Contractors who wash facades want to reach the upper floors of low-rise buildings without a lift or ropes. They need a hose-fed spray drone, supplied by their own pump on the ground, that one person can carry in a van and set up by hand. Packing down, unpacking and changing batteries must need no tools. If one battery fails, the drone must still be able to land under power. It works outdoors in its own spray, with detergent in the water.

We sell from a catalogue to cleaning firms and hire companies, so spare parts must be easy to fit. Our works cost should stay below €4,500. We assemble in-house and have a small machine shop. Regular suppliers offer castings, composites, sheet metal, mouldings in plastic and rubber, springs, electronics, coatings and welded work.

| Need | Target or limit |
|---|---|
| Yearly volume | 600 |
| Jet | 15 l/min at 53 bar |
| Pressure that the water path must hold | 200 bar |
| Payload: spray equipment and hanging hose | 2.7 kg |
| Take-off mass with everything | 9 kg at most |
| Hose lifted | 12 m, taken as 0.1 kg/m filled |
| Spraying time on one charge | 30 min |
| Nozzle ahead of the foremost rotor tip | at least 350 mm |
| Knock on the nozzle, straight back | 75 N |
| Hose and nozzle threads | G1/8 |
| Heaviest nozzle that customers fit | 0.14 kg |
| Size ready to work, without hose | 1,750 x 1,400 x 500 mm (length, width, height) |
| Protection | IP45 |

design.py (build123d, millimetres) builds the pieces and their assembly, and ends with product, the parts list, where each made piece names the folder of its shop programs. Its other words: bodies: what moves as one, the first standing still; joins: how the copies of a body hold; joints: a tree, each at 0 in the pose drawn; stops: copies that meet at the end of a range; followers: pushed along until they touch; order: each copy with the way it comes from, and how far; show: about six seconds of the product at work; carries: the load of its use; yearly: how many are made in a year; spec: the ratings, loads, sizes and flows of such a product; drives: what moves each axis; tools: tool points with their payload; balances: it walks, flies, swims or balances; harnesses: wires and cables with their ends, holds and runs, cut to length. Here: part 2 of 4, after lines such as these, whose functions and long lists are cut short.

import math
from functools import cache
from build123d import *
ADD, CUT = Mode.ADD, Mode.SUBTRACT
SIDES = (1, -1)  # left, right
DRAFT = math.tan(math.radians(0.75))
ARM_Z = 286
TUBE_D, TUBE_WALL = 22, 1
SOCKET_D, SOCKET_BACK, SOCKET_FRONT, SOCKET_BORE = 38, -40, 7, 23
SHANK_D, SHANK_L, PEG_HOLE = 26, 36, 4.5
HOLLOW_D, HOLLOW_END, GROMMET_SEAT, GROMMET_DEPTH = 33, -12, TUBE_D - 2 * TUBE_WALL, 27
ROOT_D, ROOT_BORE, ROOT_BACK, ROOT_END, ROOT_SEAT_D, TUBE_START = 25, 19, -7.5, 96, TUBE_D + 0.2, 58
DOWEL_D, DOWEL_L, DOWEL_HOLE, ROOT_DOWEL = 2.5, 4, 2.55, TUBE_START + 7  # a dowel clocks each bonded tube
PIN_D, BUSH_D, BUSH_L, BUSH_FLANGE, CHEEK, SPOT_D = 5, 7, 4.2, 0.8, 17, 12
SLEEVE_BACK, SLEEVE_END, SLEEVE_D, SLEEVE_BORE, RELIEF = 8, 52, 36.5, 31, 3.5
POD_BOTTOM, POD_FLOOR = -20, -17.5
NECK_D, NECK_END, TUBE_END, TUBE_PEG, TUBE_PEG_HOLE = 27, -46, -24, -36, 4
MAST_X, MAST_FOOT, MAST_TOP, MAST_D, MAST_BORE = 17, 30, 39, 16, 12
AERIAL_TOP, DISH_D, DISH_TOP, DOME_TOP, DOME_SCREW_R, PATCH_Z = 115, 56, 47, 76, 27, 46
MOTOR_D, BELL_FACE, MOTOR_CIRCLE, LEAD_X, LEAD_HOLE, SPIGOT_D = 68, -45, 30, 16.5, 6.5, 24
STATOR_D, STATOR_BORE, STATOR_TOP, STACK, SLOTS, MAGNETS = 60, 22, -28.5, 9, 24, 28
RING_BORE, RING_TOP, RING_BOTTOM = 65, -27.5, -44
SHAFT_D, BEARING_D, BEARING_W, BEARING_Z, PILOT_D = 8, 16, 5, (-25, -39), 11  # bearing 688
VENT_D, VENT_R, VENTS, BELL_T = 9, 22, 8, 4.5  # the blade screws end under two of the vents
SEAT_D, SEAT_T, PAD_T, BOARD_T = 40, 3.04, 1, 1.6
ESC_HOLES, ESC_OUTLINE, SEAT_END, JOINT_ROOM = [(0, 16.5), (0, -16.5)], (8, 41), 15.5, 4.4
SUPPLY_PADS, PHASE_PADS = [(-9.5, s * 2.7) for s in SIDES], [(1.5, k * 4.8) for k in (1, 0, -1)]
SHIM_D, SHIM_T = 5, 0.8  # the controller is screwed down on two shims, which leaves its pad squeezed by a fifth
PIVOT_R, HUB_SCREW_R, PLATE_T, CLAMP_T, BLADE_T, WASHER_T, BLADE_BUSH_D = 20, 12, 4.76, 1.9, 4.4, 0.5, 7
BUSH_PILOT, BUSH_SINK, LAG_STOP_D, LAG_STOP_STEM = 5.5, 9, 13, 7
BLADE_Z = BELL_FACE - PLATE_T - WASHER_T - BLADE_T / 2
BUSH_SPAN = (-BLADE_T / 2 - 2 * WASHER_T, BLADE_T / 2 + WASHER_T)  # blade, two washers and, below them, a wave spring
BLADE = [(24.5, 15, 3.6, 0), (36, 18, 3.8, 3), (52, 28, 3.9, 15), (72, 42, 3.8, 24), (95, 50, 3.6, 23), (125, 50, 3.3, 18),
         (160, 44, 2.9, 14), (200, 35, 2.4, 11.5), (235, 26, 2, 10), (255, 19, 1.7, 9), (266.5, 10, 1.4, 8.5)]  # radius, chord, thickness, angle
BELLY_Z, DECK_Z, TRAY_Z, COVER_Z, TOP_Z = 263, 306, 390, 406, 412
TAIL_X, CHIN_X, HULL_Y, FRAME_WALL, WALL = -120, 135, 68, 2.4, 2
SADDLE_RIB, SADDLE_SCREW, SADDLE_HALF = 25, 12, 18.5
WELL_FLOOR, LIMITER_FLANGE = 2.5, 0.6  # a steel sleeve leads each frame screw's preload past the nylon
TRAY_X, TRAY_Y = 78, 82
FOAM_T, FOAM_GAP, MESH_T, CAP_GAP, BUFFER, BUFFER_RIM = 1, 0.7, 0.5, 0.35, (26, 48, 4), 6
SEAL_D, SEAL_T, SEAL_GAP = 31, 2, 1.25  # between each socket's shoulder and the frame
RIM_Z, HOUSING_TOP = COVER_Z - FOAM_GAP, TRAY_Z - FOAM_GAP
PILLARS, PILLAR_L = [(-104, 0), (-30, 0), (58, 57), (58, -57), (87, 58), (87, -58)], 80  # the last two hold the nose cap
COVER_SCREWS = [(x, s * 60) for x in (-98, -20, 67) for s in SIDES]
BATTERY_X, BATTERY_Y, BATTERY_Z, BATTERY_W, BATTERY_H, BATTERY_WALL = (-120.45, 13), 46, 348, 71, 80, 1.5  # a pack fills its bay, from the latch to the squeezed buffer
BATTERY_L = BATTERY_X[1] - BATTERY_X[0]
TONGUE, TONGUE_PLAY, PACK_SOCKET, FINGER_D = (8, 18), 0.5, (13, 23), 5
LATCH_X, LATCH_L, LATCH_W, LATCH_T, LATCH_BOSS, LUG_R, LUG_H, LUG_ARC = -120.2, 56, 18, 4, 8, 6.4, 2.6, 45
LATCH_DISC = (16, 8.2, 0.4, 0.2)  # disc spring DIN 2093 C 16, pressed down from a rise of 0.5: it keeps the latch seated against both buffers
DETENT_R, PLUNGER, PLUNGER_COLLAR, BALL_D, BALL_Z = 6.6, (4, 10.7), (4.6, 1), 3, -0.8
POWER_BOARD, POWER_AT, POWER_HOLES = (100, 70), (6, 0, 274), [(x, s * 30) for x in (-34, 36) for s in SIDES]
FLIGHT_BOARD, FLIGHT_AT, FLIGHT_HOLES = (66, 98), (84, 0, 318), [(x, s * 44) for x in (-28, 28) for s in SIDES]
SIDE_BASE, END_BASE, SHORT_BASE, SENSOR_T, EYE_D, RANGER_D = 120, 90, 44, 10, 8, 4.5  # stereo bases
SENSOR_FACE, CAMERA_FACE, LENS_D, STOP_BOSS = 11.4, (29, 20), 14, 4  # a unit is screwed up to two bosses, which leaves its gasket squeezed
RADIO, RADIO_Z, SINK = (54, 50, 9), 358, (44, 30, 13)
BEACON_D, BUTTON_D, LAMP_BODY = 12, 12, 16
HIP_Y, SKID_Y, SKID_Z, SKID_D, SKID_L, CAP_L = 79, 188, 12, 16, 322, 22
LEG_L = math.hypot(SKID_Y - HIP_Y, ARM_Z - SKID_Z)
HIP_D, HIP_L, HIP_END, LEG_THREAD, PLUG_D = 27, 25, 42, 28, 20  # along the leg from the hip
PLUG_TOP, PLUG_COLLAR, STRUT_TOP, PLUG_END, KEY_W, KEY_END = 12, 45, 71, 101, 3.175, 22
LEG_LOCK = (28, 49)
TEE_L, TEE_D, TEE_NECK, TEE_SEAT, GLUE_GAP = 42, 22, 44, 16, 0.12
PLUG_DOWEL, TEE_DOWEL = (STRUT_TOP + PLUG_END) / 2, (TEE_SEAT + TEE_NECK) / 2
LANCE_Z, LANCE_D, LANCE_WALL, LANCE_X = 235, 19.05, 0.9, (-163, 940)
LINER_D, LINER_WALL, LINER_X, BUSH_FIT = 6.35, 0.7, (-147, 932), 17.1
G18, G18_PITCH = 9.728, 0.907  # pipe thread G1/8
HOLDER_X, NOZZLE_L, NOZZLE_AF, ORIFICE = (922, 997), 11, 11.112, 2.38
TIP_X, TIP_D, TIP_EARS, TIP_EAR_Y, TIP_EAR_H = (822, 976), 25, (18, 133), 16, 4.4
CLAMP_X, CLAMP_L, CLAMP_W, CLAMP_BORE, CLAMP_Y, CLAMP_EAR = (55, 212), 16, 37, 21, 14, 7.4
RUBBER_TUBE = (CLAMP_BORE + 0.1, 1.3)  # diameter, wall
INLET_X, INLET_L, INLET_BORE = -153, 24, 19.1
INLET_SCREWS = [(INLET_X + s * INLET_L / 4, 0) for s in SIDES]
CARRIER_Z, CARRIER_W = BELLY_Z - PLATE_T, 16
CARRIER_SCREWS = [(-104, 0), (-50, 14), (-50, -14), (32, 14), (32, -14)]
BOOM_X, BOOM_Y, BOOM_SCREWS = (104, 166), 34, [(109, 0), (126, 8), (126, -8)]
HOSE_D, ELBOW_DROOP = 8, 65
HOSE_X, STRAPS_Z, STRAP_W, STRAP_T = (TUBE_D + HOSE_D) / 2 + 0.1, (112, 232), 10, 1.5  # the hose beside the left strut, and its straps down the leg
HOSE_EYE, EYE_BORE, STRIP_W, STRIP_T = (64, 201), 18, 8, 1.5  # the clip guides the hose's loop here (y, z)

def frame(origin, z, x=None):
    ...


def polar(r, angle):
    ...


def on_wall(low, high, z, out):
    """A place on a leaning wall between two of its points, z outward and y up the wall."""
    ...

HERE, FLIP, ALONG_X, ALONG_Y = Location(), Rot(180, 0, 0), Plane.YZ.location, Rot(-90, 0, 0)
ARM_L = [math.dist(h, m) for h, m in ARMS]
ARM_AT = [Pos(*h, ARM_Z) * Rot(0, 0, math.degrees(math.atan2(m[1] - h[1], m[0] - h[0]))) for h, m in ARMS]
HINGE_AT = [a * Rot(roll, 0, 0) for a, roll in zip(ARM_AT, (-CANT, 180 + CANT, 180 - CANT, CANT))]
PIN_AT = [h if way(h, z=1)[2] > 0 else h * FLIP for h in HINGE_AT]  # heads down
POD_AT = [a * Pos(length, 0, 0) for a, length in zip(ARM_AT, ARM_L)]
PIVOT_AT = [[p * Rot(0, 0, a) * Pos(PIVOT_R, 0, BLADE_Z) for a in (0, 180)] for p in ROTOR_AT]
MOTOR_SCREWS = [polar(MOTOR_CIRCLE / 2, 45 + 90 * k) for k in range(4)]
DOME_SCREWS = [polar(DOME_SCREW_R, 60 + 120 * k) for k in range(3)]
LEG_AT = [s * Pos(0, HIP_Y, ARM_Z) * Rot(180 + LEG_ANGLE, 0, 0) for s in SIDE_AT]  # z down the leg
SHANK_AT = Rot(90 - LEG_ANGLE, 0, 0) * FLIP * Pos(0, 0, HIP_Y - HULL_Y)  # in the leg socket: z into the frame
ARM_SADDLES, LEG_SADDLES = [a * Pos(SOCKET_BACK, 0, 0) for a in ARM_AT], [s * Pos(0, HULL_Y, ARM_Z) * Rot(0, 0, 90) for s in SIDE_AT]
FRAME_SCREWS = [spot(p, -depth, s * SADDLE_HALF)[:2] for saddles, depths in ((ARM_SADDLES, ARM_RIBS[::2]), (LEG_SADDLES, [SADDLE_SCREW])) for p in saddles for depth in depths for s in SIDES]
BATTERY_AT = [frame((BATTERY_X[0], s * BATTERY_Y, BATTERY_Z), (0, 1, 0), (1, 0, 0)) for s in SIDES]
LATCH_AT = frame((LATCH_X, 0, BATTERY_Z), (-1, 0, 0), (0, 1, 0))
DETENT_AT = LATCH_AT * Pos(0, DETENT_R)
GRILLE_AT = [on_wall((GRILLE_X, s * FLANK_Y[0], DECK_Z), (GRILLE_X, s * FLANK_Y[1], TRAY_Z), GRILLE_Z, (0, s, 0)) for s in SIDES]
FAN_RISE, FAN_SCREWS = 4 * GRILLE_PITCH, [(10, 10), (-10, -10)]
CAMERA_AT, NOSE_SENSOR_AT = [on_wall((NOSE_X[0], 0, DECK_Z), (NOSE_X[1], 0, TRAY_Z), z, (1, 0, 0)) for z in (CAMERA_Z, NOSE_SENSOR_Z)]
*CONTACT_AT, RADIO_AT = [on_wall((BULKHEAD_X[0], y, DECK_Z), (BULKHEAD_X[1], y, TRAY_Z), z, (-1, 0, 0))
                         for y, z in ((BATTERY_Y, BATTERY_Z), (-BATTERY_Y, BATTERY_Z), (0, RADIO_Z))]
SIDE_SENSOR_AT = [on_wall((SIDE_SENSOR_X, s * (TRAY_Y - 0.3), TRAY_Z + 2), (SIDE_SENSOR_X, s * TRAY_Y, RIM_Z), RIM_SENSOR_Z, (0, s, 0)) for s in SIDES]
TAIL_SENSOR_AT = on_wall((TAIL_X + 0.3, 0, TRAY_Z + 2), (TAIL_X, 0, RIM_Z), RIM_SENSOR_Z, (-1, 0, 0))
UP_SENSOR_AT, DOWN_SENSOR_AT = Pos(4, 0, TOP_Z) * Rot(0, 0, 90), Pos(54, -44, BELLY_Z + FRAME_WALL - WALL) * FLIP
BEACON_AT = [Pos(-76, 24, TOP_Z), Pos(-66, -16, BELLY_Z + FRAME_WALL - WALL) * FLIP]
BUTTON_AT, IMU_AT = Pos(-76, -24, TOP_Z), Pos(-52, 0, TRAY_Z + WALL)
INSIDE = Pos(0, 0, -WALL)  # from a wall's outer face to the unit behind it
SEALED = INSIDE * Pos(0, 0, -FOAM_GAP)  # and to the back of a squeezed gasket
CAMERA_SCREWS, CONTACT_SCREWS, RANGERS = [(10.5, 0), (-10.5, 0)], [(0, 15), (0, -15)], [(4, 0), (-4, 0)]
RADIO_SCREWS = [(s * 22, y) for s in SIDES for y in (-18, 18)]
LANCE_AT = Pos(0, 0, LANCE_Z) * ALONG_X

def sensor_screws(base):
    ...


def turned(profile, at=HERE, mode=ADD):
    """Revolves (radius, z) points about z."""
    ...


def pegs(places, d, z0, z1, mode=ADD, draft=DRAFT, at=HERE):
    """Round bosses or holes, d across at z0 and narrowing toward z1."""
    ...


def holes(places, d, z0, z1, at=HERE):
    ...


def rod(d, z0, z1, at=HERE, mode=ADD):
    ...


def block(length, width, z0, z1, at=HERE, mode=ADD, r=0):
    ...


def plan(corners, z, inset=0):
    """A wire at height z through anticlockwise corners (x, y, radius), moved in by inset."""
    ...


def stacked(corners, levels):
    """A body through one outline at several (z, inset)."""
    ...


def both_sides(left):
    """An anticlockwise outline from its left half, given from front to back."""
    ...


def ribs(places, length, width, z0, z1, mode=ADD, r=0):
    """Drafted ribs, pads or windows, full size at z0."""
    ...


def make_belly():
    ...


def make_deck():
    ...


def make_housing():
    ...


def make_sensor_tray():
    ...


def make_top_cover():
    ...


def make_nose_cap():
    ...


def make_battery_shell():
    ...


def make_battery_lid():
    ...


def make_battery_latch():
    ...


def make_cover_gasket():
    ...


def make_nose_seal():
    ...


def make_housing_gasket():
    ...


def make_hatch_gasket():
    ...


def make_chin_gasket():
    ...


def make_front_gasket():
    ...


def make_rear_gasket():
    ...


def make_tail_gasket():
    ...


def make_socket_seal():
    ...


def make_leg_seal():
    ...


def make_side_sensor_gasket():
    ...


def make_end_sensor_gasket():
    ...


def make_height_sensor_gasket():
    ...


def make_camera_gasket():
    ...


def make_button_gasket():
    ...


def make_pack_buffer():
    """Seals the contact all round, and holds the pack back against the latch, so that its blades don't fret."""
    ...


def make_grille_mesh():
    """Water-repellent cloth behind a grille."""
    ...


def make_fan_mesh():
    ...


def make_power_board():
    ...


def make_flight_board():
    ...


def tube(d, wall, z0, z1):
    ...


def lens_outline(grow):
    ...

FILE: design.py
@cache
def make_lamp_lens():
    with BuildPart() as lens:
        add(stacked(lens_outline(0.9), [(-1, 0), (0, 0.05)]))  # flange behind the pod's wall
        add(stacked(lens_outline(0), [(0, 0), (5, 0.1), (6.5, 1.4)]))
        add(stacked(lens_outline(0), [(-1, 1.4), (5, 1.6)]), mode=CUT)
    return lens.part


AERIAL_BORE = [(MAST_D / 2 + 0.1, MAST_FOOT), (MAST_D / 2 - 0.02, MAST_TOP), (7.7, 62), (6.4, AERIAL_TOP - 7), (4, AERIAL_TOP - 2), (0, AERIAL_TOP - 2)]


@cache
def make_aerial_housing():
    with BuildPart() as housing:
        with BuildSketch(Plane.XZ):
            with BuildLine():
                Polyline((11.47, MAST_FOOT + 2), (11.5, MAST_FOOT), *AERIAL_BORE, (0, AERIAL_TOP), (2.5, AERIAL_TOP))
                TangentArc((2.5, AERIAL_TOP), (8.3, AERIAL_TOP - 5.6), tangent=(1, 0))
                ThreePointArc((8.3, AERIAL_TOP - 5.6), (9.5, 72), (11.47, MAST_FOOT + 2))
            make_face()
        revolve(axis=Axis.Z)
    return housing.part


def dome_ears(z0, z1):
    ribs([Rot(0, 0, 60 + 120 * k) * Pos(DOME_SCREW_R, 0) for k in range(3)], 5, 5.6, z0, z1, r=2.3)


@cache
def make_satellite_dish():
    r = DISH_D / 2
    with BuildPart() as dish:
        turned([(MAST_D / 2 + 0.1, MAST_FOOT), (11.2, MAST_FOOT), (11.6, 37), (r - 2, 40), (r - 0.07, 42), (r, DISH_TOP), (r - 2, DISH_TOP),
                (r - 2.2, 42.8), (r - 3, 41.9), (10, MAST_TOP), (MAST_D / 2 - 0.02, MAST_TOP)])
        dome_ears(DISH_TOP, DISH_TOP - 6)
        ribs([Rot(0, 0, 90 * k + 45) * Pos(16, 0) for k in range(4)], 7, 1.5, 39.3, PATCH_Z)  # the antenna's seat
        holes(DOME_SCREWS, 1.8, DISH_TOP, DISH_TOP - 7)
    return dish.part


@cache
def make_satellite_dome():
    with BuildPart() as dome:
        turned([(0, DISH_TOP), (23.5, DISH_TOP), (21, DOME_TOP), (0, DOME_TOP)])
        fillet(dome.edges().sort_by(Axis.Z)[-1], 7)
        pegs([(0, 0)], DISH_D, DISH_TOP, DISH_TOP + 2)
        dome_ears(DISH_TOP, DISH_TOP + 2)
        with BuildPart(mode=CUT) as room:
            turned([(0, DISH_TOP), (21.8, DISH_TOP), (19.4, DOME_TOP - 1.7), (0, DOME_TOP - 1.7)])
            fillet(room.edges().sort_by(Axis.Z)[-1], 5.3)
        holes(DOME_SCREWS, 2.4, DISH_TOP, DISH_TOP + 2)
    return dome.part


def seat_plate(thickness, grow=0):
    """Whole under the transistors; open for the motor's leads and under the soldered ends of the wires."""
    with BuildSketch(mode=Mode.PRIVATE) as outline:
        Circle(SEAT_D / 2 + grow)
        split(bisect_by=Plane.YZ.offset(SEAT_END + grow), keep=Keep.BOTTOM)
        with Locations((LEAD_X, 0)):
            Circle(LEAD_HOLE / 2 + 0.5 - grow, mode=CUT)
        for x, y in (SUPPLY_PADS[0], PHASE_PADS[0]):
            with Locations((x, 0)):
                SlotCenterToCenter(2 * y, JOINT_ROOM - 2 * grow, rotation=90, mode=CUT)
    extrude(outline.sketch, thickness)


def make_motor_seat():
    """Screwed down on the motor's spigot, metal on metal: it clamps the pod's floor and leads the controller's heat to the motor base.
    It is bedded in heat-conducting paste, which fills the gap over the spigot where a floor is moulded thick"""
    with BuildPart() as seat:
        seat_plate(SEAT_T)
        holes(ESC_HOLES, 2.5, 0, SEAT_T)
        with Locations(*[(x, y, SEAT_T) for x, y in MOTOR_SCREWS]):
            CounterSinkHole(1.7, 3.4, counter_sink_angle=90)
    return seat.part


def make_thermal_pad():
    with BuildPart() as pad:
        seat_plate(PAD_T, 0.4)
        holes(ESC_HOLES, SHIM_D + 0.4, 0, PAD_T)
    return pad.part


def make_speed_controller():
    with BuildPart() as board:
        with BuildSketch(), Locations((ESC_OUTLINE[0] / 2, 0)):
            SlotCenterToCenter(*ESC_OUTLINE)
        extrude(amount=BOARD_T)
        holes(ESC_HOLES, 2.7, 0, BOARD_T)
        holes([(LEAD_X, 0)], LEAD_HOLE, 0, BOARD_T)
        holes(SUPPLY_PADS, 1.75, 0, BOARD_T)
        holes(PHASE_PADS, 1.6, 0, BOARD_T)
    return board.part


# ---------------------------------------------------------------- motor and propeller

BASE_RIM = RING_TOP + 1.5
BASE_TOP = [(SPIGOT_D / 2 - 0.3, POD_FLOOR), (SPIGOT_D / 2, POD_FLOOR - 0.3), (SPIGOT_D / 2, POD_BOTTOM), (22, POD_BOTTOM), (MOTOR_D / 2 - 0.5, BASE_RIM + 1.2), (MOTOR_D / 2 - 0.5, BASE_RIM)]
BASE_POST = [(STATOR_BORE / 2 - 0.52, BEARING_Z[1]), (STATOR_BORE / 2 - 0.02, BEARING_Z[1] + 0.5), (STATOR_BORE / 2 - 0.02, STATOR_TOP), (12.5, STATOR_TOP), (12.5, BASE_RIM)]
BASE_BORE, BEARING_SEAT, LEAD_BUSH_D = 14, BEARING_D - 0.014, 7.5  # seat 16 N7, for a bearing of radial clearance MC5


def make_motor_base():
    r = BEARING_SEAT / 2
    with BuildPart() as base:
        turned([*BASE_TOP, *BASE_POST[::-1], (r + 0.3, BEARING_Z[1]), (r, BEARING_Z[1] + 0.3), (r, BEARING_Z[1] + BEARING_W), (BASE_BORE / 2, BEARING_Z[1] + BEARING_W),
                (BASE_BORE / 2, BEARING_Z[0]), (r, BEARING_Z[0]), (r, POD_FLOOR - 0.3), (r + 0.3, POD_FLOOR)])
        holes(MOTOR_SCREWS, 3, POD_BOTTOM, BASE_RIM)
        holes([(LEAD_X, 0)], LEAD_BUSH_D, POD_BOTTOM, BASE_RIM)
    return base.part


SHAFT_SEAT, JOURNAL_D = 8.5, SHAFT_D - 0.008  # the bell is pressed on a step of its own; the bearings slide on 8 g5
BELL_HUB = [(SHAFT_SEAT / 2, BEARING_Z[1]), (5.2, BEARING_Z[1]), (5.2, BELL_FACE + BELL_T)]
BELL_RIM = [(RING_BORE / 2 - 0.42, BELL_FACE + BELL_T), (RING_BORE / 2 - 0.02, BELL_FACE + BELL_T - 0.4), (RING_BORE / 2 - 0.02, RING_BOTTOM), (MOTOR_D / 2, RING_BOTTOM)]


def make_motor_bell():
    with BuildPart() as bell:
        turned([*BELL_HUB, *BELL_RIM, (MOTOR_D / 2, BELL_FACE + 0.5), (MOTOR_D / 2 - 0.5, BELL_FACE), (SHAFT_SEAT / 2 + 0.3, BELL_FACE), (SHAFT_SEAT / 2, BELL_FACE + 0.3)])
        with PolarLocations(VENT_R, VENTS):
            Hole(VENT_D / 2)
        holes([(0, s * HUB_SCREW_R) for s in SIDES], 3, BELL_FACE, BELL_FACE + BELL_T)
    return bell.part


CLIP_Z, CLIP_GROOVE, CLIP_T = BEARING_Z[0] + BEARING_W + WASHER_T, 7.6, 0.8  # DIN 471 8, over a curved spring washer that preloads the bearings
SHAFT_TOP = CLIP_Z + 1.6
SHAFT_STEPS = [(JOURNAL_D / 2 - 0.2, SHAFT_TOP), (JOURNAL_D / 2, SHAFT_TOP - 0.2), (JOURNAL_D / 2, BEARING_Z[1] - 0.4),
               (SHAFT_SEAT / 2 + 0.016, BEARING_Z[1] - 1.4), (SHAFT_SEAT / 2 + 0.016, BELL_FACE)]


def make_motor_shaft():
    with BuildPart() as shaft:
        turned([(0, BELL_FACE - 3), (PILOT_D / 2 - 0.55, BELL_FACE - 3), (PILOT_D / 2 - 0.05, BELL_FACE - 2.5), (PILOT_D / 2 - 0.05, BELL_FACE), *SHAFT_STEPS[::-1], (0, SHAFT_TOP)])
        add(tube(CLIP_GROOVE + 2, 1, CLIP_Z - 0.1, CLIP_Z + CLIP_T), mode=CUT)
    return shaft.part


def make_propeller_hub():
    with BuildPart() as hub:
        with BuildSketch() as outline:
            SlotCenterToCenter(2 * PIVOT_R, 18)
            SlotCenterToCenter(2 * HUB_SCREW_R, 12, rotation=90)
            fillet(outline.vertices().filter_by(lambda v: abs(v.X) < 7 and abs(v.Y) < 10), 2.5)
        extrude(amount=PLATE_T)
        rod(PILOT_D, 0, PLATE_T, mode=CUT)
        with Locations(*[(s * PIVOT_R, 0, PLATE_T) for s in SIDES]):
            CounterSinkHole(BLADE_BUSH_D / 2, BUSH_SINK / 2, counter_sink_angle=90)
        with Locations([Pos(0, s * HUB_SCREW_R) * FLIP for s in SIDES]):
            CounterSinkHole(1.7, 3.4, counter_sink_angle=90)
    return hub.part


def make_clamp_plate():
    with BuildPart() as plate:
        with BuildSketch():
            SlotCenterToCenter(2 * PIVOT_R, 16)
            Circle(LAG_STOP_STEM / 2, mode=CUT)
        extrude(amount=CLAMP_T)
        holes([(s * PIVOT_R, 0) for s in SIDES], BUSH_PILOT, 0, CLAMP_T)
    return plate.part


def blade_bush_outside():
    (foot, hub), pilot, r, head = BUSH_SPAN, BUSH_PILOT / 2 - 0.03, BLADE_BUSH_D / 2, BUSH_SINK / 2 - 0.3
    end, top = foot - CLAMP_T + 0.3, hub + PLATE_T
    return [(pilot - 0.3, end), (pilot, end + 0.3), (pilot, foot), (r - 0.02, foot), (r - 0.02, hub), (r + 0.02, hub + 0.3),
            (r + 0.02, top - BUSH_SINK / 2 + r + 0.02), (head, top - 0.3), (head, top - 0.1)]


def make_blade_bush():
    """Pressed into the hub up to its head; the clamp plate is screwed on to its pilot, so that a propeller comes off as one piece."""
    outside = blade_bush_outside()
    with BuildPart() as bush:
        turned([(2, outside[0][1]), *outside, (2, outside[-1][1])])
    return bush.part


def blade_point(station, t):
    """A point round a section: t = 0 is the leading edge, 180 the trailing edge, and the suction side lies between."""
    r, chord, thick, angle = station
    c, s = math.cos(math.radians(t)), math.sin(math.radians(t))
    y = chord / 2 * math.cos(math.radians(angle)) * c - 0.12 * max(chord - 18, 0) - 5 * (r / BLADE[-1][0]) ** 8
    camber = 0.04 * chord * min(angle / 9, 1) * s * s
    return Vector(r - PIVOT_R, y, y * math.tan(math.radians(angle)) + camber + thick / 2 * math.copysign(abs(s) ** 0.6, s) * (1 + 0.2 * c))


@cache
def make_blade_ccw():
    with BuildPart() as blade:
        add(Solid.make_loft([Wire([Edge.make_spline([blade_point(s, 90 + 15 * k) for k in range(24)], periodic=True, parameters=list(range(25)))]) for s in BLADE]))
        turned([(0, -BLADE_T / 2), (9.97, -BLADE_T / 2), (10, 0), (9.97, BLADE_T / 2), (0, BLADE_T / 2)], Rot(0, 0, 150))
        rod(BLADE_BUSH_D + 0.2, -BLADE_T, BLADE_T, mode=CUT)
    return blade.part


@cache
def make_blade_cw():
    with BuildPart() as blade:
        add(make_blade_ccw())
        mirror(about=Plane.XZ, mode=Mode.REPLACE)
    return blade.part


# ---------------------------------------------------------------- legs

SHANK_RIDGES = [(SADDLE_RIB + x, SHANK_D / 2 + h, 0) for x, h in ((3.8, 1.2), (1.25, 1.2), (1.25, 0), (-1.25, 0), (-1.25, 1.2), (-3.8, 1.2), (-3.8, 0))]  # astride the saddle's rib


@cache
def make_leg_socket():
    """An elbow: the barrel runs along z, the square shank is clamped in the frame."""
    with BuildPart() as room:
        with BuildSketch(Plane.XZ):
            with BuildLine():
                Polyline((0, -PLUG_D / 2 + 0.1), (0, HIP_END), (PLUG_D / 2 + 0.33, HIP_END), (PLUG_D / 2 - 0.1, 0))
                RadiusArc((PLUG_D / 2 - 0.1, 0), (0, -PLUG_D / 2 + 0.1), PLUG_D / 2 - 0.1)
            make_face()
        revolve(axis=Axis.Z)
        ribs([HERE], KEY_W + 0.35, 26, -11, KEY_END, CUT)  # key for the plug's slot
    with BuildPart() as socket:
        turned([(0, -HIP_D / 2 + 0.4), (HIP_D / 2, -HIP_D / 2 + 0.4), (HIP_D / 2, HIP_L), (LEG_THREAD / 2 - 1.3, HIP_L + 0.1), (LEG_THREAD / 2 - 1.3, HIP_L + RELIEF),
                (LEG_THREAD / 2, HIP_L + RELIEF + 1.3), (LEG_THREAD / 2, HIP_END - 1.3), (LEG_THREAD / 2 - 1.3, HIP_END), (0, HIP_END)])
        fillet(socket.edges().sort_by(Axis.Z)[0], 12.5)
        turned([(0, -9), (5, -9), (SHANK_D / 2 - 0.5, -1.3), (0, -1.3)], SHANK_AT)
        flange = [(-SEAL_GAP - x, SEAL_D / 2, 0) for x in (0, FRAME_WALL)]
        for outline, half in (([*SHANK_RIDGES, (-2.5, SHANK_D / 2, 0)], SHANK_D / 2), (flange, SEAL_D / 2)):
            add(SHANK_AT * Rot(0, -90, 0) * stacked(both_sides(outline), [(k * half, abs(k) * half * DRAFT) for k in (-1, 0, 1)]))
        add(room.part, mode=CUT)
        ribs([SHANK_AT * Pos(0, 0, 13.5) * Rot(0, s * 90, 0) for s in SIDES], 25.4, 20.4, SHANK_D / 2 + 0.5, 1.5, CUT, 1)  # the shank is cored to an I beam
    return socket.part


@cache
def leg_lock_blank():
    top, end = LEG_LOCK
    with BuildPart() as lock:
        turned([(LEG_THREAD / 2 - 1.3, top), (16.6, top), (16.3, end - 3), (14, end), (TUBE_D / 2 + 0.2, end), (TUBE_D / 2 + 0.3, PLUG_COLLAR - 0.3), (LEG_THREAD / 2 - 1.55, PLUG_COLLAR - 0.3)])
        ribs([Pos(s * 20.5, 0) for s in SIDES], 11, 4.4, top, top + 12, r=1.8)  # wings
    return lock.part


def make_leg_lock():
    with BuildPart() as lock:
        add(leg_lock_blank())
        rod(LEG_THREAD, LEG_LOCK[0], PLUG_COLLAR, mode=CUT)
        rod(LEG_THREAD + 0.3, PLUG_COLLAR - RELIEF, PLUG_COLLAR, mode=CUT)
    return lock.part


PLUG_BORE, PLUG_FIT, STRUT_FIT = 16, PLUG_D - 0.2, TUBE_D - 2 * TUBE_WALL - 0.2
PLUG_UPPER = [(PLUG_FIT / 2 - 0.6, PLUG_TOP), (PLUG_FIT / 2, PLUG_TOP + 0.6), (PLUG_FIT / 2, HIP_END), (12.5, HIP_END)]
PLUG_LOWER = [(STRUT_FIT / 2 - 0.6, PLUG_END), (STRUT_FIT / 2, PLUG_END - 0.6), (STRUT_FIT / 2, STRUT_TOP), (TUBE_D / 2, STRUT_TOP), (TUBE_D / 2, PLUG_COLLAR), (12.5, PLUG_COLLAR)]


def make_leg_plug():
    with BuildPart() as plug:
        turned([(PLUG_BORE / 2, PLUG_TOP), *PLUG_UPPER, *PLUG_LOWER[::-1], (PLUG_BORE / 2, PLUG_END)])
        block(KEY_W, 30, PLUG_TOP, KEY_END + 0.5, mode=CUT)
        rod(DOWEL_HOLE, 0, TUBE_D, Pos(0, 0, PLUG_DOWEL) * ALONG_Y, CUT)
    return plug.part


def make_leg_strut():
    with BuildPart() as strut:
        add(tube(TUBE_D, TUBE_WALL, STRUT_TOP, LEG_L - TEE_SEAT))
        for z in (PLUG_DOWEL, LEG_L - TEE_DOWEL):
            rod(DOWEL_HOLE, 0, TUBE_D, Pos(0, 0, z) * ALONG_Y, CUT)
    return strut.part


def make_skid():
    return tube(SKID_D, TUBE_WALL, -SKID_L / 2, SKID_L / 2)


TEE_BORE = [(0, 5), (8.8, 5), (10.4, TEE_SEAT), (TUBE_D / 2 + GLUE_GAP, TEE_SEAT), (TUBE_D / 2 + GLUE_GAP + 0.27, TEE_NECK)]


@cache
def make_skid_tee():
    with BuildPart() as tee:
        turned([(0, -TEE_L / 2), (TEE_D / 2 - 0.8, -TEE_L / 2), (TEE_D / 2 + 0.6, -6), (TEE_D / 2 + 0.6, 6), (TEE_D / 2 - 0.8, TEE_L / 2), (0, TEE_L / 2)], ALONG_X * Rot(0, 0, -90))
        turned([(0, 0), (10.4, 0), (13.9, TEE_SEAT - 1), (13.6, TEE_NECK), (0, TEE_NECK)], Rot(0, 0, 45))
        turned([*TEE_BORE, (0, TEE_NECK)], mode=CUT)
        rod(DOWEL_HOLE, -TUBE_D, 0, Pos(0, 0, TEE_DOWEL) * ALONG_Y, CUT)
        turned([(0, -TEE_L / 2), (SKID_D / 2 + GLUE_GAP + 0.21, -TEE_L / 2), (SKID_D / 2 + GLUE_GAP, 0), (SKID_D / 2 + GLUE_GAP + 0.21, TEE_L / 2), (0, TEE_L / 2)], ALONG_X, CUT)
    return tee.part


@cache
def make_skid_cap():
    with BuildPart() as cap:
        turned([(0, 4), (SKID_Z - 0.3, 4), (SKID_Z, 4 - CAP_L), (0, 4 - CAP_L)])
        fillet(cap.edges().sort_by(Axis.Z)[-1], 3)
        pegs([(0, 0)], SKID_D - 0.1, 4 - CAP_L, 0, CUT)
    return cap.part


# ---------------------------------------------------------------- lance

def make_lance_tube():
    return tube(LANCE_D, LANCE_WALL, *LANCE_X)


def make_pressure_liner():
    return tube(LINER_D, LINER_WALL, *LINER_X)


LINER_SEAT, PORT_DEPTH, PORT_THREAD, WATER_BORE = 6.5, 9.9, 8.5, 5
GLAND_D, NOZZLE_SEAL, SEAL_GROOVE = 8, (6.5, 1), (-12.8, -11.5)  # the O-ring is squeezed by a quarter and fills four fifths of its groove
GLAND = [(4.4, HOLDER_X[1] - PORT_DEPTH), (GLAND_D / 2, HOLDER_X[1] - 11), (GLAND_D / 2, HOLDER_X[1] - 14.5)]
INLET_FACE, INLET_END = LANCE_X[0] - 2, LINER_X[0] + 8
INLET_BUSH = [(BUSH_FIT / 2 - 0.6, INLET_END), (BUSH_FIT / 2, INLET_END - 0.6), (BUSH_FIT / 2, LANCE_X[0]), (9.3, LANCE_X[0]), (9.3, INLET_FACE)]
HOLDER = [(5.9, HOLDER_X[1]), (6.3, HOLDER_X[1] - 0.4), (6.3, LANCE_X[1] + 2), (BUSH_FIT / 2, LANCE_X[1]), (BUSH_FIT / 2, HOLDER_X[0])]
TIP_GROOVE_D, TIP_GROOVE = 10.6, (TIP_X[1] - 2.3, TIP_X[1] + 0.2)  # the tip sleeve's nose closes in it


def water_way(port, liner_end, far):
    """From a G1/8 port through to the socket in which the liner is brazed."""
    rod(G18, port, port + math.copysign(PORT_THREAD, far - port), mode=CUT)
    rod(8.8, port, port + math.copysign(PORT_DEPTH, far - port), mode=CUT)
    rod(WATER_BORE, port, far, mode=CUT)
    rod(LINER_SEAT, liner_end, far, mode=CUT)


def make_inlet_bush():
    with BuildPart() as bush:
        turned([(0, INLET_END), *INLET_BUSH, (0, INLET_FACE)])
        water_way(INLET_FACE, LINER_X[0], INLET_END)
    return bush.part


def make_nozzle_holder():
    with BuildPart() as holder:
        turned([(0, HOLDER_X[1]), *HOLDER, (0, HOLDER_X[0])])
        add(tube(TIP_GROOVE_D + 4, 2, *TIP_GROOVE), mode=CUT)
        water_way(HOLDER_X[1], LINER_X[1], HOLDER_X[0])
        turned([(0, GLAND[0][1]), *GLAND, (0, GLAND[-1][1])], mode=CUT)
    return holder.part


NOZZLE_TIP = [(3.8, NOZZLE_L), (4.8, NOZZLE_L - 1), (4.8, 5)]
NOZZLE_SHANK, NOZZLE_THREAD, NOZZLE_BORE, THROAT_Z = 14, 7.5, 4.2, 4.6
NOZZLE_STUD = [(G18 / 2, 0.9 - NOZZLE_THREAD), (GLAND_D / 2 - 0.03, -NOZZLE_THREAD), (GLAND_D / 2 - 0.03, 0.3 - NOZZLE_SHANK), (GLAND_D / 2 - 0.33, -NOZZLE_SHANK)]
DOME_Z, VEE_Z, VEE_ANGLE = 8, 7.6, 60  # a V across the domed bore leaves a cat's eye of 2.4 x 1.5: a flat fan of 15 l/min at 53 bar


def make_nozzle():
    with BuildPart() as nozzle:
        with BuildSketch():
            RegularPolygon(NOZZLE_AF / 2, 6, major_radius=False)
        extrude(amount=NOZZLE_TIP[-1][1])
        turned([(0, NOZZLE_L), *NOZZLE_TIP, (4.2, 0), (4.2, -2), (G18 / 2, -2), *NOZZLE_STUD, (0, -NOZZLE_SHANK)])
        add(tube(NOZZLE_SEAL[0] + 4, 2, *SEAL_GROOVE), mode=CUT)
        turned([(0, -NOZZLE_SHANK), (NOZZLE_BORE / 2, -NOZZLE_SHANK), (NOZZLE_BORE / 2, THROAT_Z), (0, THROAT_Z + 0.3 * NOZZLE_BORE)], mode=CUT)
        with BuildSketch(Plane.XZ):
            SlotCenterToCenter(2 * DOME_Z, ORIFICE, rotation=90)
            split(bisect_by=Plane.YZ)
        revolve(axis=Axis.Z, mode=CUT)
        with BuildSketch(Plane.YZ):
            Polygon((0, VEE_Z), *[(s * 5 * math.tan(math.radians(VEE_ANGLE / 2)), VEE_Z + 5) for s in SIDES], align=None)
        extrude(amount=NOZZLE_AF, both=True, mode=CUT)
    return nozzle.part


TIP_L = TIP_X[1] - TIP_X[0]


@cache
def make_tip_sleeve():
    """One of two like halves: its screws go in on one side and bite on the other."""
    r, inner, grip, nose = TIP_D / 2, TIP_D / 2 - WALL, LANCE_D / 2, TIP_GROOVE_D / 2 + 0.1
    lands = [p for x in (TIP_EARS[0], 60, 108) for p in ((inner, x - 1), (grip, x - 0.8), (grip, x + 0.8), (inner, x + 1))]
    with BuildPart() as sleeve:
        turned([(0, 0), (grip, 0), (r - 0.8, 0.05), (r, 1.5), (r, TIP_L - 4), (r - 2.5, TIP_L - 0.2), (nose, TIP_L), (0, TIP_L)], ALONG_X * Rot(0, 0, -90))
        split(bisect_by=Plane.XY)
        ribs([Pos(x, 0) for x in TIP_EARS], 9, 2 * TIP_EAR_Y + 9, 0, TIP_EAR_H, r=4)
        turned([(0, -1), (grip, -1), (grip, 2), (inner, 2.2), *lands, (inner, TIP_L - 4.6), (inner - 1.7, TIP_L - 2.2), (nose, TIP_L - 2), (nose, TIP_L + 1), (0, TIP_L + 1)],
               ALONG_X * Rot(0, 0, -90), CUT)
        holes([(x, TIP_EAR_Y) for x in TIP_EARS], 3.2, 0, TIP_EAR_H)
        holes([(x, -TIP_EAR_Y) for x in TIP_EARS], 4, 0, TIP_EAR_H)
    return sleeve.part


def clamp_half(height, band=0):
    """A block with half a bore and two screw holes; a band rounds it over the bore."""
    with BuildPart() as half:
        with BuildSketch() as section:
            Rectangle(CLAMP_W, height, align=(Align.CENTER, Align.MIN))
            fillet(section.vertices().group_by(Axis.Y)[-1], 1)
            if band:
                Circle(CLAMP_BORE / 2 + band)
                fillet(section.vertices().filter_by(lambda v: abs(v.Y - height) < 0.01 and abs(v.X) < CLAMP_Y), 2.5)
            Circle(CLAMP_BORE / 2, mode=CUT)
            split(bisect_by=Plane.XZ, keep=Keep.BOTTOM)
        extrude(amount=CLAMP_L / 2, both=True)
        holes([(s * CLAMP_Y, 0) for s in SIDES], 4.5, 0, 30, Rot(-90, 0, 0))
    return half.part


SADDLE_H, JAW_H, SHOULDER_H, SLIT, M4_THREAD = CARRIER_Z - LANCE_Z, 12.5, 10, 1.6, 9
PINCH_AT = frame((-CLAMP_Y, -JAW_H, INLET_L / 4), (0, 1, 0), (1, 0, 0))


def tapped_m4(at):
    turned([(0, 0), (2, 0), (2, M4_THREAD), (1.65, M4_THREAD), (1.65, M4_THREAD + 2), (0, M4_THREAD + 3)], at, CUT)


def make_clamp_saddle():
    return clamp_half(SADDLE_H)


def make_clamp_cap():
    return clamp_half(CLAMP_EAR, 1.6)


def inlet_block_blank():
    with BuildPart() as blank:
        with BuildSketch():
            neck, jaw = CARRIER_W / 2, -CLAMP_W / 2
            add(Face(plan([(jaw, -JAW_H, 1), (JAW_H, -JAW_H, 1), (JAW_H, SHOULDER_H, 1), (neck, SHOULDER_H, 3.3), (neck, SADDLE_H, 1),
                           (-neck, SADDLE_H, 1), (-neck, SHOULDER_H, 3.3), (jaw, SHOULDER_H, 1)], 0)))
        extrude(amount=INLET_L / 2, both=True)
    return blank.part


def make_inlet_block():
    """A slit collar: it pinches the lance's tail and takes the jet's recoil."""
    with BuildPart() as collar:
        add(inlet_block_blank())
        rod(INLET_BORE, -INLET_L, INLET_L, mode=CUT)
        block(CLAMP_W, SLIT, -INLET_L, INLET_L, Pos(-CLAMP_W / 2, 0), CUT)
        rod(4.5, 0, JAW_H, PINCH_AT, CUT)
        rod(4, 0, JAW_H + SHOULDER_H, PINCH_AT, CUT)
        for s in SIDES:
            tapped_m4(frame((0, SADDLE_H, s * INLET_L / 4), (0, -1, 0)))
    return collar.part


def make_clamp_liner():
    return tube(*RUBBER_TUBE, -CLAMP_L / 2, CLAMP_L / 2)


def make_lance_carrier():
    with BuildPart() as carrier:
        with BuildSketch() as outline:
            for x0, x1, width in ((INLET_X - INLET_L / 2, CLAMP_X[0], CARRIER_W), (-56, -44, 40), (25, CLAMP_X[0] + CLAMP_L / 2, 40)):
                with Locations(((x0 + x1) / 2, 0)):
                    Rectangle(x1 - x0, width)
            fillet(outline.vertices(), 3)
        extrude(amount=PLATE_T)
        holes(CARRIER_SCREWS, 3.4, 0, PLATE_T)
        holes(INLET_SCREWS, 4.5, 0, PLATE_T)
        holes([(CLAMP_X[0], s * CLAMP_Y) for s in SIDES], 4, 0, PLATE_T)
    return carrier.part


def make_nose_boom():
    x = CLAMP_X[1]
    with BuildPart() as boom:
        extrude(Face(plan(both_sides([(x + 7, 21, 4), (x - 7, 21, 4), (x - 7, 12, 4), (BOOM_X[1], 12, 6), (BOOM_X[1], BOOM_Y, 6), (BOOM_X[0], BOOM_Y, 3)]), 0)), PLATE_T, (0, 0, 1))
        for s in SIDES:
            block(18, 16, 0, PLATE_T, Pos(149, s * 18), CUT, 4)
        with Locations(*[(x, y, PLATE_T) for x, y in BOOM_SCREWS]):
            CounterSinkHole(1.7, 3.4, counter_sink_angle=90)
        holes([(x, s * CLAMP_Y) for s in SIDES], 4.5, 0, PLATE_T)
    return boom.part


POST_D, POST_L = 9.525, DECK_Z - CARRIER_Z


def make_hanger_post():
    with BuildPart() as post:
        rod(POST_D, 0, POST_L)
        chamfer(post.edges().filter_by(GeomType.CIRCLE), 0.5)
        for end in (HERE, Pos(0, 0, POST_L) * FLIP):
            tapped_m4(end)
    return post.part


# ---------------------------------------------------------------- bought parts

def make_screw(kind, d, length):
    with BuildPart() as screw:
        r, tip = d / 2, [(d / 2, 0.12 * d - length), (0.38 * d, -length), (0, -length)]
        if kind == "ISO4762":
            head, top = {2: 1.9, 2.5: 2.25, 3: 2.75, 4: 3.5}[d], d
            turned([(0, top), (head - 0.1 * d, top), (head, 0.9 * d), (head, 0), (r, 0), *tip])
        elif kind == "ISO7380":
            top = 0.55 * d
            turned([(0, top), (0.42 * d, top), (0.86 * d, 0.22 * d), (0.95 * d, 0.08 * d), (0.95 * d, 0), (r, 0), *tip])
        elif kind == "ISO10642":
            top = 0
            turned([(0, 0), (1.12 * d, 0), (r, -0.62 * d), *tip])
        else:
            top = 0.83 * d
            turned([(0, top), (0.62 * d, top), (0.95 * d, 0.48 * d), (0.95 * d, 0), (r, 0), (r, 0.8 * d - length), (0.1 * d, -length), (0, -length)])
        with BuildSketch(Plane.XY.offset(top)):
            RegularPolygon((0.39 if kind == "ISO4762" else 0.32) * d, 6, major_radius=False)
        extrude(amount=-0.42 * d, mode=CUT)
    return screw.part


def ring(d, bore, height):
    return tube(d, (d - bore) / 2, 0, height)


def make_disc_spring(d, bore, thickness, rise):
    with BuildPart() as spring:
        turned([(bore / 2, rise), (d / 2, 0), (d / 2, thickness), (bore / 2, rise + thickness)])
    return spring.part


def make_shaft_clip():
    with BuildPart() as clip:
        add(ring(10.6, CLIP_GROOVE, CLIP_T))
        block(3, 5.6, 0, CLIP_T, Pos(5.5, 0), r=1)
        block(8, 0.6, 0, CLIP_T, Pos(4, 0), CUT)
        holes([(5.7, s * 1.5) for s in SIDES], 1.2, 0, CLIP_T)
    return clip.part


def make_dowel():
    with BuildPart() as dowel:
        rod(DOWEL_D, 0, DOWEL_L)
        chamfer(dowel.edges().filter_by(GeomType.CIRCLE), 0.25)
    return dowel.part


def make_frame_sleeve():
    with BuildPart() as sleeve:
        turned([(1.6, 0), (2, 0), (2, WELL_FLOOR), (3.4, WELL_FLOOR), (3.4, WELL_FLOOR + LIMITER_FLANGE), (1.6, WELL_FLOOR + LIMITER_FLANGE)])
    return sleeve.part


def make_detent_body():
    with BuildPart() as body:
        for d, length in (PLUNGER, PLUNGER_COLLAR):
            rod(d, -length, -0.1)
        rod(BALL_D + 0.06, -BALL_D - 0.1, 0, mode=CUT)
    return body.part


def make_detent_ball():
    with BuildPart() as ball:
        Sphere(BALL_D / 2)
    return ball.part


def make_lag_buffer():
    """Takes a blade that swings back as the motor starts."""
    stem, top = LAG_STOP_STEM / 2, CLAMP_T + 5.6
    with BuildPart() as buffer:
        turned([(0, -2), (stem - 0.5, -2), (stem + 0.7, -0.4), (stem + 0.7, 0), (stem, 0), (stem, CLAMP_T), (LAG_STOP_D / 2, CLAMP_T), (LAG_STOP_D / 2, top), (0, top)])
    return buffer.part


def make_fan_nut():
    with BuildPart() as nut:
        with BuildSketch():
            RegularPolygon(2, 6, major_radius=False)
            Circle(1, mode=CUT)
        extrude(amount=1.6)
    return nut.part


def make_nozzle_seal():
    with BuildPart() as seal:
        Torus(sum(NOZZLE_SEAL) / 2, NOZZLE_SEAL[1] / 2)
    return seal.part


def make_pillar():
    with BuildPart() as pillar:
        with BuildSketch():
            RegularPolygon(2.75, 6, major_radius=False)
        extrude(amount=PILLAR_L)
        rod(3, 0, -7.5)
        rod(3, PILLAR_L, PILLAR_L - 9, mode=CUT)
    return pillar.part


def make_stator():
    with BuildPart() as stator:
        with BuildSketch(Plane.XY.offset(STATOR_TOP)):
            Circle(STATOR_D / 2)
            Circle(STATOR_D / 2 - 1.2, mode=CUT)
            with PolarLocations(STATOR_D / 2, SLOTS, 180 / SLOTS):
                Rectangle(4, 1.8, mode=CUT)
            with PolarLocations(24, SLOTS):
                Rectangle(10.4, 2.4)
            Circle(20)
            Circle(STATOR_BORE / 2, mode=CUT)
        extrude(amount=-STACK)
        with Locations((0, 0, STATOR_TOP - STACK / 2)), PolarLocations(24.6, SLOTS):
            Box(7, 5, STACK + 3.6)  # coils
    return stator.part


def make_magnet_ring():
    with BuildPart() as rotor:
        add(tube(MOTOR_D, (MOTOR_D - RING_BORE) / 2, RING_BOTTOM, RING_TOP))
        with Locations((0, 0, STATOR_TOP - STACK / 2)), PolarLocations(STATOR_D / 2 + 1.6, MAGNETS):
            Box(2.4, 5.4, STACK + 1)
    return rotor.part


def socket_mouth(at, pins=4):
    """The mouth of a JST GH socket, z outward."""
    block(1.25 * pins + 1.5, 4.4, -3.2, 0, at, CUT)


def sma_socket(z):
    """Sunk in an antenna's foot, with room round it for the plug's nut."""
    add(tube(8.4, 1, z, z + 4.2), mode=CUT)


SENSOR_BACK, SENSOR_EDGE = Pos(0, 0, -SENSOR_T) * FLIP, frame((19, -SENSOR_T / 2, -SENSOR_T / 2), (0, -1, 0), (1, 0, 0))

LAMP_LEAD = frame((LAMP_BODY / 2, 0, -2.5), (1, 0, 0), (0, 1, 0))
IMU_PORT = frame((12, 0, 8), (1, 0, 0), (0, 1, 0))
CAMERA_PORT, FAN_LEAD = Pos(0, 0, -16) * FLIP, Pos(-11.3, 6.3, -10) * FLIP
CONTACT_T, DIPOLE_FOOT, PATCH_FOOT = 11, MAST_TOP - 6, PATCH_Z - 5
HOSE_SPOUT = frame((14, 0, -9.5), (1, 0, 0), (0, 1, 0))
CONTACT_PORT, CONTACT_PLUG = Pos(0, 9, -CONTACT_T) * FLIP, Pos(0, -8, -CONTACT_T) * FLIP
RADIO_PORTS = [Pos(x, 20, -RADIO[2]) * FLIP for x in (-8, 8)]
RADIO_COAX = [Pos(-s * 9, -21, -RADIO[2] - 1.2) * FLIP for s in SIDES]


def make_sensor(base, port):
    with BuildPart() as sensor:
        block(base + 12, SENSOR_T, -SENSOR_T, -2, r=2)
        block(base + 12, SENSOR_FACE, -2, -FOAM_GAP, r=2)
        pegs(sensor_screws(base), STOP_BOSS, -FOAM_GAP, 0, draft=0)
        pegs([(s * base / 2, 0) for s in SIDES], EYE_D, -FOAM_GAP, 4.5, draft=0)
        pegs([(s * base / 2, 0) for s in SIDES], EYE_D - 2, 4.5, 3.5, CUT, 0.8)
        pegs(RANGERS, RANGER_D, -FOAM_GAP, 2.4, draft=0)
        holes(sensor_screws(base), 2, 0, -5)
        socket_mouth(port)
    return sensor.part


def make_camera():
    with BuildPart() as camera:
        block(*CAMERA_FACE, -16, -FOAM_GAP, r=2)
        pegs(CAMERA_SCREWS, STOP_BOSS, -FOAM_GAP, 0, draft=0)
        turned([(0, -FOAM_GAP), (LENS_D / 2, -FOAM_GAP), (LENS_D / 2, 6), (5.5, 6), (5, 5), (3, 5.8), (0, 6.2)])
        holes(CAMERA_SCREWS, 2, 0, -5)
        socket_mouth(CAMERA_PORT)
    return camera.part


def make_radio():
    with BuildPart() as radio:
        block(*RADIO[:2], -RADIO[2], 0, r=2)
        holes(RADIO_SCREWS, 2, 0, -5)
        for port, coax in zip(RADIO_PORTS, RADIO_COAX):
            socket_mouth(port, 5)
            rod(2, -1.2, 0, coax)  # U.FL
    return radio.part


def make_fan():
    with BuildPart() as fan:
        block(25, 25, -10, 0, r=2)
        rod(23, -10, 0, mode=CUT)
        rod(11, -9.5, -0.5)
        with Locations((0, 0, -5)), PolarLocations(8.4, 7):
            Box(7, 6, 0.8, rotation=(50, 0, 0))
        holes([(x, s * y) for x, y in FAN_SCREWS for s in SIDES], 2.8, -10, 0)
    return fan.part


def make_battery_contact():
    with BuildPart() as contact:
        block(18, 35, -CONTACT_T, 0, r=2)
        block(*TONGUE, 0, 12, r=1.5)
        chamfer(contact.edges().group_by(Axis.Z)[-1], 1)
        holes(CONTACT_SCREWS, 2, 0, -5)
        socket_mouth(CONTACT_PORT, 3)
        block(15.7, 8.4, -8.2, 0, CONTACT_PLUG, CUT)  # XT60
        pegs([(s * 3.6, 0) for s in SIDES], 3.5, -8.2, -0.5, draft=0, at=CONTACT_PLUG)
    return contact.part


def make_cell_block():
    inner = BATTERY_L - 2 * BATTERY_WALL - 4
    with BuildPart() as cells:
        with Locations((BATTERY_L / 2 - 2, 0, 0)), GridLocations(0, 6, 1, 12):
            Box(inner - 10, 5.7, BATTERY_W - 2 * BATTERY_WALL - 2.6)  # twelve pouch cells
        block(inner - 10, 64, BATTERY_WALL - BATTERY_W / 2, BATTERY_W / 2 - BATTERY_WALL, Pos(BATTERY_L / 2, 0), r=4)  # wrap
        block(8, 66, -28, 28, Pos(BATTERY_L - 6.5, 0))  # management board
        mouth = Pos(BATTERY_L, 0) * Rot(0, 90, 0)
        block(*PACK_SOCKET, -4, 0, mouth)
        add(mouth * stacked(both_sides([(s * (TONGUE[0] / 2 + TONGUE_PLAY), TONGUE[1] / 2 + TONGUE_PLAY, 0) for s in SIDES]), [(-8, 0), (-1, 0), (0, -1)]), mode=CUT)
        for s in SIDES:  # at each pole a bowed spring finger bears on the tongue's blade
            rod(FINGER_D, s * 2, s * 7, mouth * Pos((TONGUE[0] + FINGER_D) / 2, 0, -5.5) * ALONG_Y)
    return cells.part


def make_round_unit(d, height):
    """A beacon or a push button: a flat body behind the wall and a head through it."""
    with BuildPart() as unit:
        turned([(0, -5), (LAMP_BODY / 2, -5), (LAMP_BODY / 2, 0), (d / 2, 0), (d / 2, height), (0, height)])
        fillet(unit.edges().sort_by(Axis.Z)[-1], height - 2.6)
    return unit.part


def make_inertial_module():
    with BuildPart() as unit:
        block(24, 24, 3, 14, r=3)
        socket_mouth(IMU_PORT)
    return unit.part


def make_dipole():
    with BuildPart() as dipole:
        turned([(0, DIPOLE_FOOT), (MAST_BORE / 2 - 0.3, DIPOLE_FOOT), (MAST_BORE / 2 - 0.3, MAST_TOP), (7, MAST_TOP), (7, MAST_TOP + 1.5),
                (2.5, MAST_TOP + 3), (2.5, 74), (1, 74), (1, AERIAL_TOP - 10), (0, AERIAL_TOP - 10)])
        sma_socket(DIPOLE_FOOT)
    return dipole.part


def make_patch_antenna():
    with BuildPart() as patch:
        rod(41, PATCH_Z, PATCH_Z + 1.6)
        block(28, 28, PATCH_Z + 1.6, PATCH_Z + 8, r=4)
        block(20, 20, PATCH_Z + 8, PATCH_Z + 13, r=3)
        rod(11, PATCH_FOOT, PATCH_Z)
        sma_socket(PATCH_FOOT)
    return patch.part


def make_hose_tail():
    with BuildPart() as tail:
        with BuildSketch():
            RegularPolygon(6.5, 6, major_radius=False)
        extrude(amount=-4)
        rod(G18, 0, 7)
        rod(12, -4, -15.5)
        rod(10, -14, 0, HOSE_SPOUT)
        rod(4.5, -12, 7, mode=CUT)
        rod(4, -14, 0, HOSE_SPOUT, CUT)
    return tail.part


def strap_loop(grow):
    """A taut loop round the strut and the hose beside it."""
    strut, hose = TUBE_D / 2 + 0.025 + grow, HOSE_D / 2 + 0.3 + grow
    lean = math.degrees(math.acos((strut - hose) / HOSE_X))
    (a, b), (c, d) = polar(strut, lean), polar(hose, lean)
    near, far = [Vector(-a, s * b, 0) for s in SIDES], [Vector(-HOSE_X - c, s * d, 0) for s in SIDES]
    return Wire([Edge.make_three_point_arc(near[1], Vector(strut, 0, 0), near[0]), Edge.make_line(near[0], far[0]),
                 Edge.make_three_point_arc(far[0], Vector(-HOSE_X - hose, 0, 0), far[1]), Edge.make_line(far[1], near[1])])


def make_hose_strap():
    with BuildPart() as strap:
        extrude(Face(strap_loop(STRAP_T), [strap_loop(0)]), STRAP_W, (0, 0, 1))
    return strap.part


def make_hose_clip():
    """A bent strip under a carrier screw; its open eye keeps the hose's loop off the blades."""
    y, z = HOSE_EYE[0], HOSE_EYE[1] - CARRIER_Z
    eye = Pos(0, y, z) * ALONG_X
    with BuildPart() as clip:
        block(STRIP_W, 18.6, -STRIP_T, 0, Pos(0, -0.3))
        block(STRIP_W, STRIP_T, -STRIP_T, 3, Pos(0, -(CARRIER_W + STRIP_T) / 2 - 0.1))  # a lip at the carrier's edge stops it from turning
        block(STRIP_W, STRIP_T, 0, math.hypot(y - 8, z + STRIP_T / 2) - EYE_BORE / 2 + 1, frame((0, 8, -STRIP_T / 2), (0, y - 8, z + STRIP_T / 2), (1, 0, 0)))
        rod(EYE_BORE + 2 * STRIP_T, -STRIP_W / 2, STRIP_W / 2, eye)
        rod(EYE_BORE, -STRIP_W, STRIP_W, eye, CUT)
        block(STRIP_W + 2, 11, -3.5, 3.5, Pos(0, y - 6, z), CUT)  # the hose is pressed in here
        holes([(0, 0)], 3.4, -STRIP_T, 0)
    return clip.part


SCREWS = {
    "Frame screw": ("ISO4762", 3, 8), "Pillar screw": ("ISO7380", 3, 10), "Carrier screw": ("ISO7380", 3, 10), "Boom screw": ("ISO10642", 3, 10),
    "Latch screw": ("ISO7380", 3, 6), "Cover screw": ("TAPPING", 2.9, 9.5), "Board screw": ("TAPPING", 2.9, 9.5), "Unit screw": ("ISO4762", 2, 6),
    "Fan screw": ("ISO4762", 2, 16), "Motor screw": ("ISO10642", 3, 12), "Controller screw": ("ISO7380", 2.5, 5), "Pod screw": ("TAPPING", 2.2, 9.5),
    "Dome screw": ("TAPPING", 2.2, 6.5), "Hub screw": ("ISO10642", 3, 10), "Blade screw": ("ISO7380", 4, 8), "Clamp screw": ("ISO4762", 4, 35),
    "Post screw": ("ISO7380", 4, 12), "Pinch screw": ("ISO7380", 4, 20), "Tip screw": ("ISO7380", 3, 8), "Hinge screw": ("ISO7380", 3, 6)}


def fixed(name, places, points=((0, 0),), z=0):
    """Copies of a screw at each of the points of each place."""
    screw = make_screw(*SCREWS[name])
    return [p * Pos(x, y, z) * screw for p in places for x, y in points]


def placed(piece, places, shift=HERE):
    return [p * shift * piece for p in places]


def at_points(points, z):
    return [Pos(x, y, z) for x, y in points]


SENSORS_AT = {"Side sensor": SIDE_SENSOR_AT, "End sensor": [NOSE_SENSOR_AT, TAIL_SENSOR_AT], "Height sensor": [UP_SENSOR_AT, DOWN_SENSOR_AT]}
SENSOR_BASES = {"Side sensor": SIDE_BASE, "End sensor": END_BASE, "Height sensor": SHORT_BASE}
MAST_AT = [p * Pos(MAST_X, 0, 0) for p in POD_AT]
BUSH_AT = [p * turn * Pos(0, 0, -CHEEK) for p in PIN_AT for turn in (HERE, FLIP)]
BEARING_AT = [p * Pos(0, 0, z) for p in POD_AT for z in BEARING_Z]
PIVOTS = [p for pair in PIVOT_AT for p in pair]
CLAMP_PLATE_Z = BLADE_Z + BUSH_SPAN[0] - CLAMP_T
*CLAMP_AT, INLET_AT = [LANCE_AT * Pos(0, 0, x) for x in (*CLAMP_X, INLET_X)]
ELBOW_AT = LANCE_AT * Pos(0, 0, INLET_FACE) * Rot(0, 0, -ELBOW_DROOP)  # turned down and locked by its nut, it leads the hose below the propellers' plane
NOSE_SEAL_AT = on_wall((TRAY_X - 0.3, 0, TRAY_Z + 2), (TRAY_X, 0, RIM_Z), TRAY_Z + 4, (1, 0, 0))
UNDER = Rot(0, 0, 180)
TIP_AT = [Pos(TIP_X[0], 0, LANCE_Z) * turn for turn in (HERE, FLIP)]
GROMMET_X = [(SOCKET_BACK - GROMMET_DEPTH, length + TUBE_END - 3) for length in ARM_L]
GROMMET_AT = [a * ALONG_X * Pos(0, 0, x) for a, pair in zip(ARM_AT, GROMMET_X) for x in pair]
DOWEL_AT = [h * Pos(ROOT_DOWEL, 0, ROOT_D / 2 - 0.1) for h in HINGE_AT]
DOWEL_AT += [leg * Pos(0, y, z) * ALONG_Y for leg in LEG_AT for y, z in ((TUBE_D / 2, PLUG_DOWEL), (TUBE_D / 2 + 2.5, LEG_L - TEE_DOWEL))]
RIM_AT = [Pos(0, 0, ARM_Z), Pos(0, 0, ARM_Z + FOAM_T) * FLIP]

if __name__ == "__main__":
    insert = tube(4, 0.5, -6, 0)
    assembly = Compound(children=[
        make_belly(),  # Belly-1
        make_deck(),  # Deck-1
        make_housing(),  # Housing-1
        make_sensor_tray(),  # Sensor tray-1
        make_top_cover(),  # Top cover-1
        make_nose_cap(),  # Nose cap-1
        Pos(0, 0, RIM_Z) * make_cover_gasket(),  # Cover gasket-1
        NOSE_SEAL_AT * make_nose_seal(),  # Nose seal-1
        Pos(0, 0, HOUSING_TOP) * make_housing_gasket(),  # Housing gasket-1
        Pos(0, 0, DECK_Z - FOAM_GAP) * make_hatch_gasket(),  # Hatch gasket-1
        RIM_AT[0] * make_chin_gasket(),  # Chin gasket-1
        *placed(make_front_gasket(), RIM_AT),  # Front gasket
        *placed(make_rear_gasket(), RIM_AT),  # Rear gasket
        RIM_AT[0] * make_tail_gasket(),  # Tail gasket-1
        *placed(make_socket_seal(), ARM_SADDLES, Pos(SEAL_GAP - SEAL_T, 0) * ALONG_X),  # Socket seal
        *placed(make_leg_seal(), LEG_SADDLES, Pos(SEAL_GAP - SEAL_T, 0) * ALONG_X),  # Leg seal
        *placed(make_side_sensor_gasket(), SENSORS_AT["Side sensor"], SEALED),  # Side sensor gasket
        *placed(make_end_sensor_gasket(), SENSORS_AT["End sensor"], SEALED),  # End sensor gasket
        *placed(make_height_sensor_gasket(), SENSORS_AT["Height sensor"], SEALED),  # Height sensor gasket
        CAMERA_AT * SEALED * make_camera_gasket(),  # Camera gasket-1
        *placed(make_button_gasket(), [BUTTON_AT, BEACON_AT[0]], SEALED),  # Button gasket
        GRILLE_AT[0] * INSIDE * Pos(0, 0, -MESH_T) * make_fan_mesh(),  # Fan mesh-1
        GRILLE_AT[1] * INSIDE * Pos(0, 0, -MESH_T) * make_grille_mesh(),  # Grille mesh-1
        *placed(insert, at_points(FRAME_SCREWS, ARM_Z)),  # Frame insert
        *placed(insert, at_points(CARRIER_SCREWS, BELLY_Z), FLIP),  # Carrier insert
        *placed(insert, at_points(PILLARS + BOOM_SCREWS, DECK_Z)),  # Deck insert
        *placed(make_pillar(), at_points(PILLARS, DECK_Z + WALL)),  # Pillar
        *placed(make_frame_sleeve(), at_points(FRAME_SCREWS, ARM_Z)),  # Frame sleeve
        *fixed("Frame screw", [HERE], FRAME_SCREWS, ARM_Z + WELL_FLOOR + LIMITER_FLANGE),  # Frame screw
        *fixed("Pillar screw", [HERE], PILLARS, TRAY_Z + WALL),  # Pillar screw
        *fixed("Cover screw", [HERE], COVER_SCREWS, COVER_Z + 2.5),  # Cover screw

        *placed(make_battery_shell(), BATTERY_AT),  # Battery shell
        *placed(make_battery_lid(), BATTERY_AT, FLIP),  # Battery lid
        *placed(make_cell_block(), BATTERY_AT),  # Cell block
        *placed(make_battery_contact(), CONTACT_AT, INSIDE),  # Battery contact
        *placed(make_pack_buffer(), CONTACT_AT),  # Pack buffer
        LATCH_AT * make_battery_latch(),  # Battery latch-1
        LATCH_AT * Pos(0, 0, LATCH_T + 0.6) * insert,  # Latch insert-1
        LATCH_AT * Pos(0, 0, LATCH_T) * make_disc_spring(*LATCH_DISC),  # Latch spring-1
        LATCH_AT * Pos(0, 0, LATCH_T + 0.6) * ring(15, 3.2, 1),  # Latch washer-1
        *fixed("Latch screw", [LATCH_AT], z=LATCH_T + 1.6),  # Latch screw
        DETENT_AT * make_detent_body(),  # Detent body-1
        DETENT_AT * Pos(0, 0, BALL_Z) * make_detent_ball(),  # Detent ball-1

        Pos(POWER_AT) * make_power_board(),  # Power board-1
        Pos(FLIGHT_AT) * make_flight_board(),  # Flight board-1
        *fixed("Board screw", [Pos(POWER_AT)], POWER_HOLES, BOARD_T),  # Board screw
